**Background**

Crews who frame timber roofs work on open trusses before there is anything solid to tie to. A supplier of site safety gear wants a reusable roof anchor bar. It lies across three neighbouring trusses, keeps their spacing, and gives two workers a place to clip their lifelines.

**Goals**

- Serve two workers of up to 140 kg each, with a separate attachment for each. Each attachment must hold 22.2 kN (5,000 lbf) down the slope without breaking.
- Take everyday tugs of 0.5 kN without a lasting bend, yet show plainly when it has caught a fall. The lifelines' absorbers start to tear at 2 kN and limit the force to 6 kN.
- Space a newly raised third truss from two standing ones, at 609.6 mm centres within 6.4 mm. Also go on and off three trusses that are already braced.
- Be fitted by one gloved worker with a hammer, without drilling. Its hold on the timber must lock by itself, and no part removed in use may fall.
- Weigh at most 7 kg.

**Constraints**

- Top chords are dressed 2x4, 38.1 x 88.9 mm. Sheathing or bracing is always fixed on the slope just below the bar. Crews carry 16d duplex nails, 4.1 mm thick.
- Hooks have noses up to 22 mm across and gates that open 19 mm. A gloved hand needs 75 mm clear below the hook's hole.
- Warnings in three languages need a flat panel of 125 x 25 mm each.
- Outdoor use in rain and sawdust, from -30 to 60 °C.
- 3,000 a year, at a factory cost under 80 dollars.
- The maker is a general metal fabricator with presses, laser cutting, machining, sawing, bending, several kinds of welding, plating and painting. It buys castings, mouldings, fasteners, springs, webbing, cord and printed goods.

The designer's answer:

**What a fall does to the bar**

The 22.2 kN pull acts down the slope, at a hook that must stand well above the timber. Three nails will not hold that. I put them at about 5 kN together, so they only stop the bar skidding, and the sheathing or bracing below must take the pull. The chords have to stop the bar tipping or lifting, so each needs something closed round it.

The brief also sets a window for the attachments: no set at 0.5 kN, but a plain bend before 2 kN.

**A post that folds**

The obvious attachment is a stiff post. With the hook's hole 96.5 mm above the bar, it would see 22.2 x 0.0965 = 2.1 kNm at its root. In S355 strip 50.8 mm wide that needs about 22 mm of thickness, which adds some 1.6 kg and takes the whole bar past 7 kg. It would also twist the bar by 22.2 x 0.116 = 2.6 kNm, most of it toward the nearest leg, and the tube I have in mind yields in twist at about 1.6.

So I let the post fold toward the pull and then carry it in tension. A bent stem is also the sign that the bar has caught a fall and must be retired. For a flat strip, the thickness follows from the window:

- 3.2 mm strip yields at 355 x 50.8 x 3.2² / 6 / 96.5 = 0.32 kN, which is too soft.
- 4.8 mm yields at 0.72 kN and folds at 1.5 times that, 1.08 kN.
- 6.4 mm folds only at 1.9 kN, too near the absorber's 2 kN.

Only 4.8 mm fits, but a fall straight along the bar would pull that strip edgeways, where it folds at 355 x 4.8 x 50.8² / 4 / 96.5 = 11.4 kN. The absorber stops at 6 kN, so nothing would show. I therefore make the stem 9.5 mm thick, with a neck 12.7 mm wide and 30 mm long just above the tube, which folds either way:

- Down the slope it yields at 355 x 12.7 x 9.5² / 6 / 96.5 = 0.70 kN and folds at 1.05 kN.
- Along the bar it folds at 355 x 9.5 x 12.7² / 4 / 96.5 = 1.4 kN.
- Folded into line, it carries the full pull at 22,200 / 121 = 184 MPa.

The eye is 27 mm, for the 22 mm nose, and the rim above it is 15 mm, for the 19 mm gate. Beside the eye, 23.8 x 9.5 mm of steel carries 22,200 / 226 = 98 MPa. The stem rises 125 mm above the bar, which leaves 83 mm below the eye for a hand. It laps 32 mm down the tube's front. The pull draws the top of that lap away from the tube, so 4.8 mm fillets run all round it, shoulders included. They stay off the neck, which has to fold.

**Where the stems stand on the tube**

The bar is a 38.1 mm square tube with a 3.2 mm wall, 1,219 mm long, so its ends lie over the middles of the outer trusses. The legs stand 12.7 mm in front of it, so the sheathing meets the legs and the tube spans between them.

With a stem 104 mm from the middle leg, the bending is 22.2 x 104 x 505.6 / 609.6 = 1,915 Nm. In S355 the tube's full plastic moment is 355 x 5,541 = 1,967 Nm. A stem at mid-span would ask for 3,380 Nm, so both stems stay close to the middle, one each side.

A 2.5 mm wall gives only 1.6 kNm. A 4.8 mm wall adds 1.8 kg and breaks the mass limit. Aluminium is tempting for weight, but the bending peaks right at the stem's weld, where 6082 softens to about 125 MPa. The same section would then carry 0.7 kNm.

**Two trusses from above, one from the side**

Two trusses already stand, so a saddle can drop over each. A third saddle would mean lifting the new truss, or the bar, to join them. I make the third leg a C that opens outward, and the truss rolls in until it meets the web.

The saddles are 42.9 mm wide inside, 4.8 mm over the timber, because dressed lumber swells and the bar must drop on easily. The tips flare 25 degrees to guide it.

The open leg has a conflict. To go on to braced trusses, this leg hooks on first with the bar tilted about 11 degrees, and the swing down needs room at the top of the web. Setting the whole web back would let the truss stand 13 mm short, and 15.5 mm with the saddle's play. So the web leans 7 degrees. It is 52.4 mm from the pin at the top and about 41 mm at the heel, and the heel spaces the truss, at most 3 mm short.

**Closing the legs**

Screw clamps are slow in gloves and can work loose. Plain pins with clips need two hands and leave a small loose clip. I choose bought 9.5 mm ball-lock pins. With the button out, two balls span 11.2 mm behind a 9.8 mm hole. Pressed 3 mm, the button lets them sink to 9.2 mm, inside the shank.

The short pins have 56 mm between shoulder and balls, for a saddle 49.3 mm wide. The long pin has 105 mm for a leg 101.4 mm high. Those 3.6 mm matter, because length and bend errors can add up to 3 mm and the coat takes a little more. The price is that the open leg's foot springs down before the balls support it.

Each pin hangs on shock cord from a stainless tab on the tube's front. The tab's end is bent 25 degrees off the face so the cord can pass behind. Its M5 screw goes into four threads in the tube wall, which saves an insert.

Each leg's top has a 4.5 mm nail hole in the ledge in front of the tube. It lies 3 mm to one side of the chord's middle, so that at the two outer legs the nail's collar passes the tab.

**Making it for the price**

At 3,000 bars a year and 80 dollars each, forged or cast legs don't pay for their tools. The legs are bent from 50.8 x 3.2 mm S235 flat bar, the cheapest stock that does the work, on a bender with no die of their own. They are drilled afterwards, because the pin holes lie only 2 mm from a bend and would pull oval. The inside radius is one thickness.

The 6,000 stems are pierced, notched and cropped from strip of their own width. The neck's edges are ground smooth lengthwise, as a torn edge could start a crack in the fold, and the stems are tumbled so the eye is kind to hooks. The 9,000 tabs come off a progressive die. The tube is sawn square, drilled and tapped in a jig.

The legs and stems are set against the tube in a jig with dummy chords and MIG welded. The seam across each leg's front stays bare for the nail. Pin holes and threads are plugged, and the frame is powder coated. Then the label goes on, the tabs are screwed down, the pins pushed home, the rings wound on, and the cords crimped and sleeved. The label is PET film wrapped over the tube's front, top and back, which gives the three panels.

**Check against the brief**

- **22.2 kN on each attachment:** missed for two full pulls at once, and to be tested for one, on framed trusses. The test must also show that the neck folds without tearing, at -30 °C too. The tube is at 97% of its plastic moment before any twist, so bending and twist must be worked out together, and the tube needs a stronger steel if they exceed it. I estimate up to 28 kN on the middle pin, against 2 x 2 x 12.5 x 3.2 x 216 = 34.6 kN to tear out its holes. Two full pulls at once could exceed that, at up to 2 x 28 = 56 kN, so the test must include them. The middle saddle and its pin must both be made stronger, as 56 kN would tear the holes and bend the pin. To keep from folding, the pin has to be about 16 mm thick, which brings its plastic bending to 28,000 x 13.5 / 683 = 553 MPa, and its steel must yield above that. It would then sit some 3 mm lower in a longer saddle, and the bar would have to tilt further to go on. So the pin, the saddle and the open leg's height have to be worked out together. The chord is weaker still: softwood crushes across the grain under a pin at about 20 MPa, here 38.1 x 9.5 x 20 = 7.2 kN. The pin must therefore bear on the chord through a stiff plate, with a longer saddle to make room for it. Under a plate softwood crushes at only about 5 MPa, so the plate must be at least 28,000 / 38.1 / 5 = 147 mm long for one pull and 294 mm for two. The test must also show that the bar keeps its hold as the timber gives.
- **Two workers of 140 kg:** an eye each; the drop test is to confirm it.
- **0.5 kN without a set:** missed for a slanting tug at the stem's top, otherwise to be tested. The stem's neck yields at 0.70 kN, or at 0.54 kN with the hook pulling at the stem's very top. A tug aslant up there brings one corner of the neck to yield at 0.43 kN. The stem must be about 10.5 mm thick, which raises that to 0.51 kN and the folds to 1.3 and 1.6 kN, and the test must include such a tug. As the bar tips, the open leg's foot touches its chord before the saddles' pins touch theirs, and may take 0.5 x 138 / 50.8 = 1.4 kN alone.
- **Shows a fall:** met at the steel's least yield, as the neck folds at about 1.1 kN down the slope and 1.4 kN along the bar, both below the absorber's 2 kN. S355 strip may be stronger, and the thicker stem would reach 2 kN at 355 x 2 / 1.56 = 455 MPa, so the strip must be ordered with a yield below that.
- **Spacing within 6.4 mm:** met as drawn, 5.4 mm at worst with all the play one way. The welding jig must set the open leg's heel within the last millimetre.
- **On and off braced trusses:** to be tested. With a web at 2 degrees, timber at true centres would just touch partway through the swing, and trusses spaced with this bar may be braced 5.4 mm short, which takes that much more room. So the web leans 7 degrees, turned about the point where it meets the chord's lower edge, which leaves the spacing alone. Where the tilted chord comes nearest, 82 mm higher, that gives 82 x (tan 7° - tan 2°) = 7.2 mm more. A truss the full 5.4 mm short may still rub the heel by some tenths of a millimetre in the last few degrees.
- **One gloved worker, a hammer, no drilling:** to be tested in gloves. The layout needs only the hammer and no drilling.
- **Locks by itself:** met, as the two balls span 1.4 mm more than the hole. The pin maker must confirm a pull-out strength well above the 1.3 kN the foot can put on the long pin's balls.
- **Nothing falls:** to be tested. All three pins are tethered, but they need 68 and 124 mm to come out, and the cord lengths are to be tried.
- **Mass:** met as drawn, about 6.2 kg. The stronger saddle and pin, the plate and the thicker stems will add to it, probably past the 7 kg, so it must be reckoned again and weight saved elsewhere.
- **Chords:** met, with at least about 5 mm of height and 3 mm of width to spare.
- **Hooks and hand room:** met, 27 mm eye, 15 mm rim, 83 mm clear.
- **Warnings:** met, three flats of 150 x 28.5 mm.
- **Weather and -30 to 60 °C:** to be tested. The frame is coated steel, the pins' shanks and balls are stainless, and the open tube drains.
- **Cost:** not costed, and to be added up against the 80 dollars before release. Stock strip, dieless legs, bought pins and the tapped wall serve it.

After the tube, the open leg's foot is a weak spot. I estimate 3.2 kN on it in a fall once the saddles' pins bear too, against a limit of about 3.9. It touches first, so it is likely to take a set, and the bar is retired by then anyway.

The model below still has the thin middle saddle, its 9.5 mm pin and the 9.5 mm stems, and no plate under the chord. No bar may be released until all four are put right.

design.py (build123d, millimetres) builds the pieces and their assembly, and ends with product, the parts list, where each made piece names the folder of its shop programs. Its other words: bodies: what moves as one, the first standing still; joins: how the copies of a body hold; joints: a tree, each at 0 in the pose drawn; flexible: thin and springy; stops: copies that meet at the end of a range; followers: pushed along until they touch; springs: their two ends; cables: drawn only; order: each copy with the way it comes from, and how far; show: about six seconds of the product at work; stands: false if it is held, hung or bolted down; mounted: what a wall, door or bench holds; in_place: wound, tied or threaded where it sits; carries: the load of its use; yearly: how many are made in a year; spec: the ratings, loads, sizes and flows of such a product.

FILE: design.py
"""Roof truss anchor bar: a welded steel bar that is pinned round three 2x4 top chords."""
from math import cos, radians, sin, tan

from build123d import *


# Cross bar
PITCH = 609.6  # trusses at 24 in centres
BAR = 38.1
BAR_WALL = 3.2  # both ends open
BAR_R = 4.8
BAR_Z = 122  # underside of the bar
FRONT = -BAR / 2
MID_Z = BAR_Z + BAR / 2

# Legs and stems, of 2 in strip
STRIP_W = 50.8
STRIP_T = 3.2  # the legs
BEND_R = 3.2
FLARE_L = 9.5
FLARE_ANGLE = 25
LEG_Y = (BAR - STRIP_W) / 2  # flush with the back of the bar
CHORD_W = 42.9  # takes a dressed 2x4, 38.1 x 88.9
CHORD_H = 95  # clear in the open leg
OPEN_W = 52.4  # at the top; the heel, which spaces the truss, is nearer
WEB_LEAN = 7  # room for the chord as the bar swings down
SADDLE_FLARE_AT = 110  # below the top
SADDLE_PIN_AT = 102
OPEN_FLARE_AT = 32  # from the middle of the chord
OPEN_PIN_AT = 24
PIN_HOLE = 9.8
NAIL_HOLE = 4.5  # takes a 16d duplex nail against skidding; driven level with the bar's top, it has 44 in the wood
NAIL_X = 3  # outward, just enough for the nail's collar to pass the tab
NAIL_Y = -19  # in front of the bar
STEM_T = 9.5
STEM_L = 157
STEM_RISE = 125  # above the bar
STEM_X = 104
STEM_CLIP = 12.7
STEM_NECK_W = 12.7  # folds down the slope or along the bar, before 2 kN
STEM_NECK_L = 30  # up from the bar's top
STEM_NECK_R = 4.8
EYE_D = 27
EYE_DROP = 28.5

# Ball-lock pins, 3/8 in
PIN_D = 9.5
SHORT_GRIP = 56  # shoulder to balls
LONG_GRIP = 105  # its balls come out well under the open leg's foot, with room for the bends and the coat
SHORT_TIP = 10  # beyond the grip length
LONG_TIP = 17
PIN_PLAY = 6.3
COLLAR_H = 2
NECK_D = 7.5  # the grip is moulded into this groove
NECK_H = 2
GRIP_D = 13.5
GRIP_H = 23
FLANGE_D = 28
FLANGE_T = 2.5
RING_HOLE = 4
RING_HOLE_AT = 10.5
BUTTON_D = 7
BUTTON_H = 9
BUTTON_OUT = 6
BUTTON_TRAVEL = 3
BALL_D = 3.2  # two to a pin
BALL_SINK = 1
LAND_D = 4.8  # the spindle's head, which holds the balls out
LAND_L = 8  # from the balls to the shoulder that keeps the spindle in
GROOVE_L = 2
RAMP_L = 1.5
SPINDLE_D = 3.2
PIN_SPRING_D = 6  # returns the button
PIN_SPRING_WIRE = 0.7
PIN_SPRING_L = 15  # as fitted, 20 free
PIN_GAP = 0.1

# Tethers
TAB_W = 16
TAB_T = 2
TAB_R = 4
TAB_HEEL = 8  # behind the screw
TAB_BEND_AT = 7.5
TAB_TOE = 16.5  # beyond the bend
TAB_ANGLE = 25  # lets the cord pass behind the tab
TAB_BEND_R = 2
TAB_SCREW_HOLE = 5.5
TAB_CORD_HOLE = 6.5
TAB_CORD_AT = 8  # beyond the bend
TAB_END_X = PITCH - 26
TAB_MID_X = 26
SCREW_D = 5  # M5 x 10, DIN 6921, in four threads of the bar's tapped wall
SCREW_L = 10
SCREW_PLAIN = 1.6  # under the flange
SCREW_PITCH = 0.8
SCREW_AF = 8
SCREW_HEAD_H = 5.4
SCREW_WASHER_D = 11.8
SPLIT_RING_D = 25  # outer diameter
SPLIT_RING_WIRE = 2  # wire width, across the ring
SPLIT_RING_T = 1.4  # thickness of one turn
SPLIT_RING_THICK = 2.84  # thickness of both turns
SPLIT_RING_STEP = 40  # arc over which the wire steps across
RING_R = (SPLIT_RING_D - SPLIT_RING_WIRE) / 2
CORD_D = 2.5
TAB_LOOP_L = 12  # from the hole to the sleeve
RING_LOOP_L = 4
SLEEVE_D = 7
SLEEVE_L = 16
SLEEVE_TAIL = 8
SLEEVE_WALL = 0.5
FERRULE_AT = 2
FERRULE_L = 10  # crimped round the doubled cord

# Label
LABEL_L = 150
LABEL_T = 0.2
LABEL_X = 387
LABEL_DROP = BAR - BAR_R  # down the front, and likewise down the back


def step(point, length, angle):
    return point[0] + length * cos(radians(angle)), point[1] + length * sin(radians(angle))


# Middle lines of the bent pieces
CHEEK_X = (CHORD_W + STRIP_T) / 2
WEB_X = OPEN_PIN_AT - PIN_D / 2 - OPEN_W - STRIP_T / 2
TOP_Z = -STRIP_T / 2
FOOT_Z = TOP_Z - CHORD_H - STRIP_T
HEEL_X = WEB_X + (TOP_Z - FOOT_Z) * tan(radians(WEB_LEAN))
SADDLE_SIDE = [(CHEEK_X, TOP_Z), (CHEEK_X, -SADDLE_FLARE_AT), step((CHEEK_X, -SADDLE_FLARE_AT), FLARE_L, FLARE_ANGLE - 90)]
SADDLE_LINE = [(-x, z) for x, z in reversed(SADDLE_SIDE)] + SADDLE_SIDE
OPEN_LINE = [step((OPEN_FLARE_AT, FOOT_Z), FLARE_L, -FLARE_ANGLE), (OPEN_FLARE_AT, FOOT_Z), (HEEL_X, FOOT_Z),
             (WEB_X, TOP_Z), (OPEN_FLARE_AT, TOP_Z), step((OPEN_FLARE_AT, TOP_Z), FLARE_L, FLARE_ANGLE)]
TAB_LINE = [(-TAB_HEEL, TAB_T / 2), (TAB_BEND_AT, TAB_T / 2), step((TAB_BEND_AT, TAB_T / 2), TAB_TOE, TAB_ANGLE)]
LABEL_Y = (BAR + LABEL_T) / 2
LABEL_LINE = [(-LABEL_Y, -LABEL_DROP), (-LABEL_Y, LABEL_T / 2), (LABEL_Y, LABEL_T / 2), (LABEL_Y, -LABEL_DROP)]
TAB_TOE_PLANE = Plane((TAB_BEND_AT, 0, TAB_T / 2)).rotated((0, -TAB_ANGLE, 0))
SCREW_XS = (-TAB_END_X, TAB_MID_X, TAB_END_X)


def bent_section(line, thickness, radius):
    with BuildSketch() as section:
        with BuildLine():
            FilletPolyline(*line, radius=radius + thickness / 2)
        trace(line_width=thickness)
    return section.sketch


def make_cross_bar():
    with BuildPart() as bar:
        with BuildSketch(Plane.YZ):
            RectangleRounded(BAR, BAR, BAR_R)
            RectangleRounded(BAR - 2 * BAR_WALL, BAR - 2 * BAR_WALL, BAR_R - BAR_WALL, mode=Mode.SUBTRACT)
        extrude(amount=PITCH, both=True)
        with Locations(Plane.XZ.offset(BAR / 2)), Locations(*[(x, 0) for x in SCREW_XS]):
            Hole(SCREW_D / 2, BAR_WALL)
    return bar.part


def make_stem():
    with BuildPart() as stem:
        with BuildSketch() as outline:
            Rectangle(STEM_L, STRIP_W, align=(Align.MIN, Align.CENTER))
            chamfer(outline.vertices().group_by(Axis.X)[-1], STEM_CLIP)
            with Locations(*[(STEM_L - STEM_RISE + STEM_NECK_L / 2, side * STRIP_W / 2) for side in (-1, 1)]):
                RectangleRounded(STEM_NECK_L + 2 * STEM_NECK_R, STRIP_W - STEM_NECK_W, STEM_NECK_R, mode=Mode.SUBTRACT)
        extrude(amount=STEM_T)
        with Locations((STEM_L - EYE_DROP, 0)):
            Hole(EYE_D / 2)
    return stem.part


def make_saddle_leg():
    with BuildPart() as leg:
        with BuildSketch(Plane.XZ):
            add(bent_section(SADDLE_LINE, STRIP_T, BEND_R))
        extrude(amount=STRIP_W / 2, both=True)
        with Locations(Plane.YZ), Locations((0, -SADDLE_PIN_AT)):
            Hole(PIN_HOLE / 2)
        with Locations((-NAIL_X, NAIL_Y)):
            Hole(NAIL_HOLE / 2, STRIP_T)
    return leg.part


def make_open_leg():
    with BuildPart() as leg:
        with BuildSketch(Plane.XZ):
            add(bent_section(OPEN_LINE, STRIP_T, BEND_R))
        extrude(amount=STRIP_W / 2, both=True)
        with Locations((OPEN_PIN_AT, 0)):
            Hole(PIN_HOLE / 2)
        with Locations((NAIL_X, NAIL_Y)):
            Hole(NAIL_HOLE / 2, STRIP_T)
    return leg.part


def make_tether_tab():
    with BuildPart() as tab:
        with BuildSketch(Plane.XZ):
            add(bent_section(TAB_LINE, TAB_T, TAB_BEND_R))
        extrude(amount=TAB_W / 2, both=True)
        corners = tab.edges().filter_by(lambda edge: abs(edge.length - TAB_T) < 0.001).sort_by(Axis.X)
        fillet(corners[:2] + corners[-2:], TAB_R)
        Hole(TAB_SCREW_HOLE / 2)
        with Locations(TAB_TOE_PLANE), Locations((TAB_CORD_AT, 0)):
            Hole(TAB_CORD_HOLE / 2)
    return tab.part


def make_label():
    with BuildPart() as label:
        with BuildSketch(Plane.YZ):
            add(bent_section(LABEL_LINE, LABEL_T, BAR_R))
        extrude(amount=LABEL_L / 2, both=True)
    return label.part


# Bought parts
UP = (Align.CENTER, Align.CENTER, Align.MIN)
DOWN = (Align.CENTER, Align.CENTER, Align.MAX)
BALL_AT = (LAND_D + BALL_D) / 2
BUTTON_Z = GRIP_H + BUTTON_OUT - BUTTON_H
SEAT_Z = BUTTON_Z - BUTTON_TRAVEL  # the shank's top, on which the button bottoms
SEAT_L = SEAT_Z - COLLAR_H - NECK_H


def ball_z(grip):
    return -grip - BALL_D / 2


def make_pin_shank(grip, tip_length):
    with BuildPart() as shank:
        Cylinder(PIN_D / 2, grip + tip_length, align=DOWN)
        chamfer(shank.edges().sort_by(Axis.Z)[0], 1)
        Cylinder(GRIP_D / 2, COLLAR_H, align=UP)
        Cylinder(NECK_D / 2, COLLAR_H + NECK_H, align=UP)
        with Locations((0, 0, SEAT_Z)):
            Cylinder(PIN_D / 2, SEAT_L, align=DOWN)
        with Locations((0, 0, BUTTON_Z)):
            CounterBoreHole((SPINDLE_D + PIN_GAP) / 2, PIN_SPRING_D / 2 + 3 * PIN_GAP, PIN_SPRING_L)
        with Locations((0, 0, ball_z(grip) + LAND_L)):
            Cylinder((LAND_D + PIN_GAP) / 2, LAND_L + tip_length, align=DOWN, mode=Mode.SUBTRACT)
        with BuildSketch(Plane.XY.offset(ball_z(grip))):  # cross hole, staked over the balls
            SlotCenterToCenter(2 * BALL_AT, BALL_D + PIN_GAP, rotation=90)
            split(bisect_by=Plane.YZ)
        revolve(axis=Axis((0, 0, ball_z(grip)), (0, 1, 0)), mode=Mode.SUBTRACT)
    return shank.part


def make_pin_grip():
    with BuildPart() as grip:
        with Locations((0, 0, GRIP_H)):
            Cylinder(FLANGE_D / 2, FLANGE_T, align=DOWN)
            fillet(grip.edges().filter_by(GeomType.CIRCLE), 1)
            Cylinder(GRIP_D / 2, GRIP_H - COLLAR_H, align=DOWN)
        Hole(BUTTON_D / 2 + PIN_GAP)
        Hole(NECK_D / 2, SEAT_Z)
        with Locations((0, 0, SEAT_Z)):
            Cylinder(PIN_D / 2, SEAT_L, align=DOWN, mode=Mode.SUBTRACT)
        with Locations((RING_HOLE_AT, 0)):
            Hole(RING_HOLE / 2)
    return grip.part


def make_pin_button(grip, tip_length):
    land, stem = LAND_D / 2, SPINDLE_D / 2
    tip, shoulder = BUTTON_TRAVEL - grip - tip_length, ball_z(grip) + LAND_L
    low = ball_z(grip) + BUTTON_TRAVEL - GROOVE_L / 2
    high = low + GROOVE_L
    with BuildPart() as button:
        with BuildSketch(Plane.XZ):  # pressed, the spindle's groove lies under the balls
            Polygon((0, tip), (land, tip), (land, low - RAMP_L), (land - BALL_SINK, low), (land - BALL_SINK, high),
                    (land, high + RAMP_L), (land, shoulder), (stem, shoulder), (stem, BUTTON_Z), (0, BUTTON_Z), align=None)
        revolve(axis=Axis.Z)
        with Locations((0, 0, BUTTON_Z)):
            Cylinder(BUTTON_D / 2, BUTTON_H, align=UP)
        fillet(button.edges().sort_by(Axis.Z)[-1], 1)
    return button.part


def make_pin_spring():
    with BuildPart() as spring:
        Cylinder(PIN_SPRING_D / 2, PIN_SPRING_L, align=UP)
        Hole(PIN_SPRING_D / 2 - PIN_SPRING_WIRE)
    return spring.part


def make_pin_ball():
    with BuildPart() as ball:
        Sphere(BALL_D / 2)
    return ball.part


def make_split_ring_ring():
    mean = (SPLIT_RING_D - SPLIT_RING_WIRE) / 2
    with BuildPart() as ring:
        for turn, start in ((0, SPLIT_RING_STEP / 2 + 2), (1, SPLIT_RING_STEP / 2)):
            with BuildSketch(Plane.XZ.rotated((0, 0, start))):
                with Locations((mean, SPLIT_RING_T / 2 + turn * (SPLIT_RING_THICK - SPLIT_RING_T))):
                    RectangleRounded(SPLIT_RING_WIRE, SPLIT_RING_T, 0.3 * SPLIT_RING_T)
            revolve(axis=Axis.Z, revolution_arc=358 - SPLIT_RING_STEP)
        for k in range(7):  # the wire steps from the lower turn up to the upper one
            rise = (k / 6) ** 2 * (3 - k / 3)
            with BuildSketch(Plane.XZ.rotated((0, 0, (k / 6 - 0.5) * SPLIT_RING_STEP))):
                with Locations((mean, SPLIT_RING_T / 2 + rise * (SPLIT_RING_THICK - SPLIT_RING_T))):
                    RectangleRounded(SPLIT_RING_WIRE, SPLIT_RING_T, 0.3 * SPLIT_RING_T)
        loft()
    return ring.part


def make_tab_screw():
    with BuildPart() as screw:
        with BuildSketch():
            RegularPolygon(SCREW_AF / 2, 6, major_radius=False)
        extrude(amount=SCREW_HEAD_H)
        Cone(SCREW_AF / 2 + 2 * SCREW_HEAD_H, SCREW_AF / 2, SCREW_HEAD_H, align=UP, mode=Mode.INTERSECT)
        Cylinder(SCREW_WASHER_D / 2, 1, align=UP)
        Cylinder(SCREW_D / 2, SCREW_L, align=DOWN)
        chamfer(screw.edges().sort_by(Axis.Z)[0], SCREW_PITCH)
    return screw.part


def make_loop_sleeve():
    bore, tail = SLEEVE_D / 2 - SLEEVE_WALL, CORD_D / 2
    inside = [(CORD_D, 0), (bore, FERRULE_AT), (bore, FERRULE_AT + FERRULE_L), (tail, SLEEVE_L), (tail, SLEEVE_L + SLEEVE_TAIL)]
    with BuildPart() as sleeve:
        with BuildSketch(Plane.XZ):
            Polygon(*[(r + SLEEVE_WALL, z) for r, z in inside], *reversed(inside), align=None)
        revolve(axis=Axis.Z)
    return sleeve.part


def make_cord_ferrule():
    with BuildPart() as ferrule:
        with BuildSketch(Plane.XY.offset(FERRULE_AT)):
            Circle(SLEEVE_D / 2 - SLEEVE_WALL)
            SlotCenterToCenter(CORD_D, CORD_D, mode=Mode.SUBTRACT)
        extrude(amount=FERRULE_L)
    return ferrule.part


# Places, each list from left to right
PIN_Z = BAR_Z - SADDLE_PIN_AT
PIN_OUT = CHORD_W / 2 + STRIP_T + PIN_PLAY
STEM_Z = BAR_Z + BAR + STEM_RISE - STEM_L
GRIPS = (SHORT_GRIP, SHORT_GRIP, LONG_GRIP)
PINS = [Plane((-PITCH - PIN_OUT, LEG_Y, PIN_Z), x_dir=(0, 0, 1), z_dir=(-1, 0, 0)).location,
        Plane((PIN_OUT, LEG_Y, PIN_Z), x_dir=(0, -1, 0), z_dir=(1, 0, 0)).location,
        Plane((PITCH + OPEN_PIN_AT, LEG_Y, BAR_Z), x_dir=(-1, 0, 0), z_dir=(0, 0, 1)).location]
GRIP_TURNS = (-20, -35, 35)
RING_SIDES = (1, -1, -1)
RING_LEANS = (10, 0, 0)
TAB_LOOP_SWINGS = (0, -5, 15)
RING_LOOP_SWINGS = (25, -10, -85)
HANDLES = [pin * Rot(0, 0, turn) for pin, turn in zip(PINS, GRIP_TURNS)]
SPRINGS = [pin * Pos(0, 0, BUTTON_Z - PIN_SPRING_L) for pin in PINS]
BALLS = [pin * Rot(0, 0, turn) * Pos(BALL_AT, 0, ball_z(grip)) for pin, grip in zip(PINS, GRIPS) for turn in (90, -90)]
RINGS = [handle * Pos(RING_HOLE_AT, 0, GRIP_H - FLANGE_T / 2) * Rot(0, 0, -turn) * Pos(0, side * RING_R) * Rot(0, lean - 90, 0)
         for handle, turn, side, lean in zip(HANDLES, GRIP_TURNS, RING_SIDES, RING_LEANS)]
TABS = [Plane((x, FRONT, MID_Z), x_dir=(way, 0, 0), z_dir=(0, -1, 0)).location for x, way in zip(SCREW_XS, (-1, 1, 1))]
# Each loop of cord closes in a sleeve: z runs along the cord, x across the loop
SLEEVES = [tab * TAB_TOE_PLANE.location * Pos(TAB_CORD_AT, 0) * Rot(0, 0, swing) * Rot(0, 90, 0) * Pos(0, 0, TAB_LOOP_L)
           for tab, swing in zip(TABS, TAB_LOOP_SWINGS)]
SLEEVES += [ring * Pos(RING_R, 0) * Rot(0, 90 + swing, 0) * Pos(0, 0, RING_LOOP_L) for ring, swing in zip(RINGS, RING_LOOP_SWINGS)]

CORD_BIGHTS = [((-668, -30, 117), (-0.55, 0.4, -0.7)), ((109, -16, 72), (0.1, 0.1, -1)), ((677, -22, 154), (0, 0.85, 0.5))]

if __name__ == "__main__":
    stem, saddle = make_stem(), make_saddle_leg()
    tab, screw = make_tether_tab(), make_tab_screw()
    short_shank, short_button = make_pin_shank(SHORT_GRIP, SHORT_TIP), make_pin_button(SHORT_GRIP, SHORT_TIP)
    grip, spring, ball = make_pin_grip(), make_pin_spring(), make_pin_ball()
    ring, sleeve, ferrule = make_split_ring_ring(), make_loop_sleeve(), make_cord_ferrule()
    assembly = Compound(children=[
        Location((0, 0, MID_Z)) * make_cross_bar(),  # Cross bar-1
        *[Location((x, LEG_Y, BAR_Z)) * saddle for x in (-PITCH, 0)],  # Saddle leg
        Location((PITCH, LEG_Y, BAR_Z)) * make_open_leg(),  # Open leg-1
        *[Location((x, FRONT, STEM_Z), (90, 0, 90)) * stem for x in (-STEM_X, STEM_X)],  # Stem
        Location((LABEL_X, 0, BAR_Z + BAR)) * make_label(),  # Label-1
        *[place * tab for place in TABS],  # Tether tab
        *[place * Pos(0, 0, TAB_T) * screw for place in TABS],  # Tab screw
        *[place * short_shank for place in PINS[:2]],  # Short pin shank
        *[place * short_button for place in PINS[:2]],  # Short pin button
        *[place * grip for place in HANDLES[:2]],  # Short pin grip
        *[place * spring for place in SPRINGS[:2]],  # Short pin spring
        *[place * ball for place in BALLS[:4]],  # Short pin ball
        PINS[2] * make_pin_shank(LONG_GRIP, LONG_TIP),  # Long pin shank-1
        PINS[2] * make_pin_button(LONG_GRIP, LONG_TIP),  # Long pin button-1
        HANDLES[2] * grip,  # Long pin grip-1
        SPRINGS[2] * spring,  # Long pin spring-1
        *[place * ball for place in BALLS[4:]],  # Long pin ball
        *[place * Pos(0, 0, -SPLIT_RING_THICK / 2) * ring for place in RINGS],  # Split ring
        *[place * sleeve for place in SLEEVES],  # Loop sleeve
        *[place * ferrule for place in SLEEVES],  # Cord ferrule
    ])


def point(place, *at):
    return [round(value, 3) for value in (place * Pos(*at)).position]


def direction(place, *way):
    return point(Rot(*place.orientation), *way)


def cord_loop(body, place, reach):
    """From the cord's cut end in the ferrule, round the loop and out of the sleeve's tail."""
    strand = [(CORD_D / 2, FERRULE_AT + FERRULE_L), (CORD_D / 2, 0), (CORD_D, -CORD_D), (CORD_D, CORD_D - reach)]
    back = [(-x, z) for x, z in reversed(strand)] + [(0, SLEEVE_L), (0, SLEEVE_L + SLEEVE_TAIL)]
    path = [((x, 0, z), (0, 0, -1)) for x, z in strand] + [((0, 0, -reach), (-1, 0, 0))] + [((x, 0, z), (0, 0, 1)) for x, z in back]
    return [[body, point(place, *at), direction(place, *way)] for at, way in path]


SIDES = ("left", "middle", "right")
STROKES = [length + tip + 2 for length, tip in zip(GRIPS, (SHORT_TIP, SHORT_TIP, LONG_TIP))]  # from seated to right out

PLAYS = (PIN_PLAY, PIN_PLAY, 0)
LEGS = ["Saddle leg-1", "Saddle leg-2", "Open leg-1"]
STEMS = ["Stem-1", "Stem-2"]
# Each pin slides in its leg once its button is down; its balls follow the spindle.
bodies, joints, stops, followers, springs, cables, links, pin_steps = {"frame": []}, [], [], [], [], [], [], []

for i, (side, kind, n, play) in enumerate(zip(SIDES, ("Short", "Short", "Long"), (1, 2, 1), PLAYS)):
    pin, push, at, out = f"{side} pin", f"{side} button", point(PINS[i], 0, 0, 0), direction(PINS[i], 0, 0, 1)
    shank, handle, button, coil = (f"{kind} pin {part}-{n}" for part in ("shank", "grip", "button", "spring"))
    balls = [f"{kind} pin ball-{2 * n - 1}", f"{kind} pin ball-{2 * n}"]
    bodies[pin] = [shank, handle, coil, f"Split ring-{i + 1}", f"Loop sleeve-{i + 4}", f"Cord ferrule-{i + 4}"]
    bodies[push] = [button]
    joints += [{"name": pin, "type": "slide", "on": "frame", "moves": pin, "at": at, "axis": out, "comes_out": True,
                "range": [-play, STROKES[i] - play], "after": {push: BUTTON_TRAVEL}, "holds_by": [balls[0], LEGS[i]]},
               {"name": push, "type": "slide", "on": pin, "moves": push, "at": at, "axis": direction(PINS[i], 0, 0, -1),
                "range": [0, BUTTON_TRAVEL]}]
    stops += [{"joint": pin, "at": -play, "between": [shank, LEGS[i]]}, {"joint": push, "at": BUTTON_TRAVEL, "between": [button, shank]}]
    springs.append({"copy": coil, "from": [pin, point(SPRINGS[i], 0, 0, 0)], "to": [push, point(SPRINGS[i], 0, 0, PIN_SPRING_L)]})
    for k, (copy, place) in enumerate(zip(balls, BALLS[2 * i:]), 1):
        name = f"{side} ball {k}"
        bodies[name] = [copy]
        joints.append({"name": name, "type": "slide", "on": pin, "moves": name, "at": point(place, 0, 0, 0),
                       "axis": direction(place, -1, 0, 0), "range": [0, BALL_SINK]})
        followers.append({"joint": name, "between": [copy, button], "toward": 1})
    tab_end = cord_loop("frame", SLEEVES[i], TAB_LOOP_L - (TAB_CORD_HOLE - CORD_D) / 2)
    ring_end = cord_loop(pin, SLEEVES[i + 3], RING_LOOP_L + (SPLIT_RING_WIRE + CORD_D) / 2)
    cables.append({"d": CORD_D, "finish": "#f0505a rubber",  # shock cord
                   "through": tab_end + [[pin, *CORD_BIGHTS[i]]] + [[body, p, [-v for v in way]] for body, p, way in reversed(ring_end)]})
    links.append([f"Split ring-{i + 1}", handle, "linked"])
    pin_steps += [{"put": [shank, handle, button, coil, *balls], "from": out, "travel": STROKES[i]},
                  {"put": [f"Split ring-{i + 1}"], "in_place": "wound"}]

RED = "#b81c30 paint"  # powder coat
LEG_STEEL = "mild steel S235"
FRAME_STEEL = "structural steel S355"
PIN_PARTS = (("shank", "stainless steel 420", "stainless steel"), ("ball", "stainless steel 420", "stainless steel"),
             ("spring", "stainless spring steel 301", "stainless steel"), ("grip", "PA6", "black plastic"), ("button", "brass C360", "brass"))

product = {
    "name": "Roof truss anchor bar",
    "yearly": 3000,
    "pieces": {
        "Cross bar": {"folder": "cross_bar", "material": FRAME_STEEL, "finish": RED},
        "Stem": {"folder": "stem", "material": FRAME_STEEL, "finish": RED},
        "Saddle leg": {"folder": "saddle_leg", "material": LEG_STEEL, "finish": RED},
        "Open leg": {"folder": "open_leg", "material": LEG_STEEL, "finish": RED},
        "Tether tab": {"folder": "tether_tab", "material": "stainless steel 304", "finish": "stainless steel"},
        "Label": {"folder": "label", "material": "PET", "finish": "white plastic", "flexible": True},
        "Tab screw": {"bought": "hex flange bolt M5 x 10, stainless A2, DIN 6921, thread lock",
                      "material": "stainless steel 304", "finish": "stainless steel",
                      "threads": [{"male": True, "d": SCREW_D, "pitch": SCREW_PITCH, "from": [0, 0, -SCREW_PLAIN], "to": [0, 0, -SCREW_L]}]},
        **{f"{kind} pin {part}": {"bought": f"ball lock pin {PIN_D} x {length}, round handle, stainless, 65 kN double shear",
                                  "material": material, "finish": finish}
           for kind, length in (("Short", SHORT_GRIP), ("Long", LONG_GRIP)) for part, material, finish in PIN_PARTS},
        "Split ring": {"bought": "split key ring 25, inside 21, wire 2 x 1.4, 6.5 kg", "material": "spring steel, nickel plated", "finish": "nickel"},
        "Loop sleeve": {"bought": "heat-shrink tube 9/2.5 x 24", "material": "TPE", "finish": "black rubber"},
        "Cord ferrule": {"bought": "crimp ferrule for 2.5 mm shock cord", "material": "aluminium", "finish": "aluminium"},
    },
    "bodies": bodies,
    # 4.8 mm MIG fillets all round, but not across the legs' fronts, where the nails' collars pass, nor on the stems' necks; beads left off
    "joins": [*[["Cross bar-1", copy, "weld"] for copy in LEGS + STEMS],
              ["Label-1", "Cross bar-1", "glue"],  # self-adhesive
              # each ferrule is crimped on its cord, which carries it, and the sleeve is shrunk over it
              *[[f"Loop sleeve-{n}", f"Cord ferrule-{n}", "press"] for n in range(1, 7)],
              *links],
    "joints": joints,
    "stops": stops,
    "followers": followers,
    "springs": springs,
    "cables": cables,
    "order": [{"put": ["Cross bar-1"]},
              {"put": LEGS, "from": [0, 0, -1], "travel": 30},
              {"put": STEMS, "from": [0, -1, 0], "travel": 30},  # then the frame is welded and coated
              {"put": ["Label-1"], "from": [0, 0, 1], "travel": 50},
              {"put": [f"Tether tab-{n}" for n in (1, 2, 3)], "from": [0, -1, 0], "travel": 30},
              {"put": [f"Tab screw-{n}" for n in (1, 2, 3)], "from": [0, -1, 0], "travel": 30},
              *pin_steps,
              {"put": [f"Cord ferrule-{n}" for n in range(1, 7)], "in_place": "threaded"},
              {"put": [f"Loop sleeve-{n}" for n in range(1, 7)], "in_place": "threaded"}],
    "show": [{"move": {f"{side} button": BUTTON_TRAVEL for side in SIDES}, "seconds": 0.8},
             {"move": {f"{side} pin": stroke - play for side, stroke, play in zip(SIDES, STROKES, PLAYS)}, "seconds": 2.2},
             {"move": {f"{side} pin": 0 for side in SIDES}, "seconds": 2.2},
             {"move": {f"{side} button": 0 for side in SIDES}, "seconds": 0.8}],
    # 5,000 lbf to break, on either stem, down the slope. The stem is meant to fold into line, from about 1 kN; a bent one retires the bar
    "carries": [{"on": [copy], "newtons": 22200, "way": [0, -1, 0]} for copy in STEMS],
    "stands": False,
    # The pins keep the legs on the chords, and the sheathing or bracing that must lie below the bar takes the pull down the slope
    "mounted": LEGS,
    "spec": {"grams": 6200, "use": "outdoor", "celsius": [-30, 60]},
}
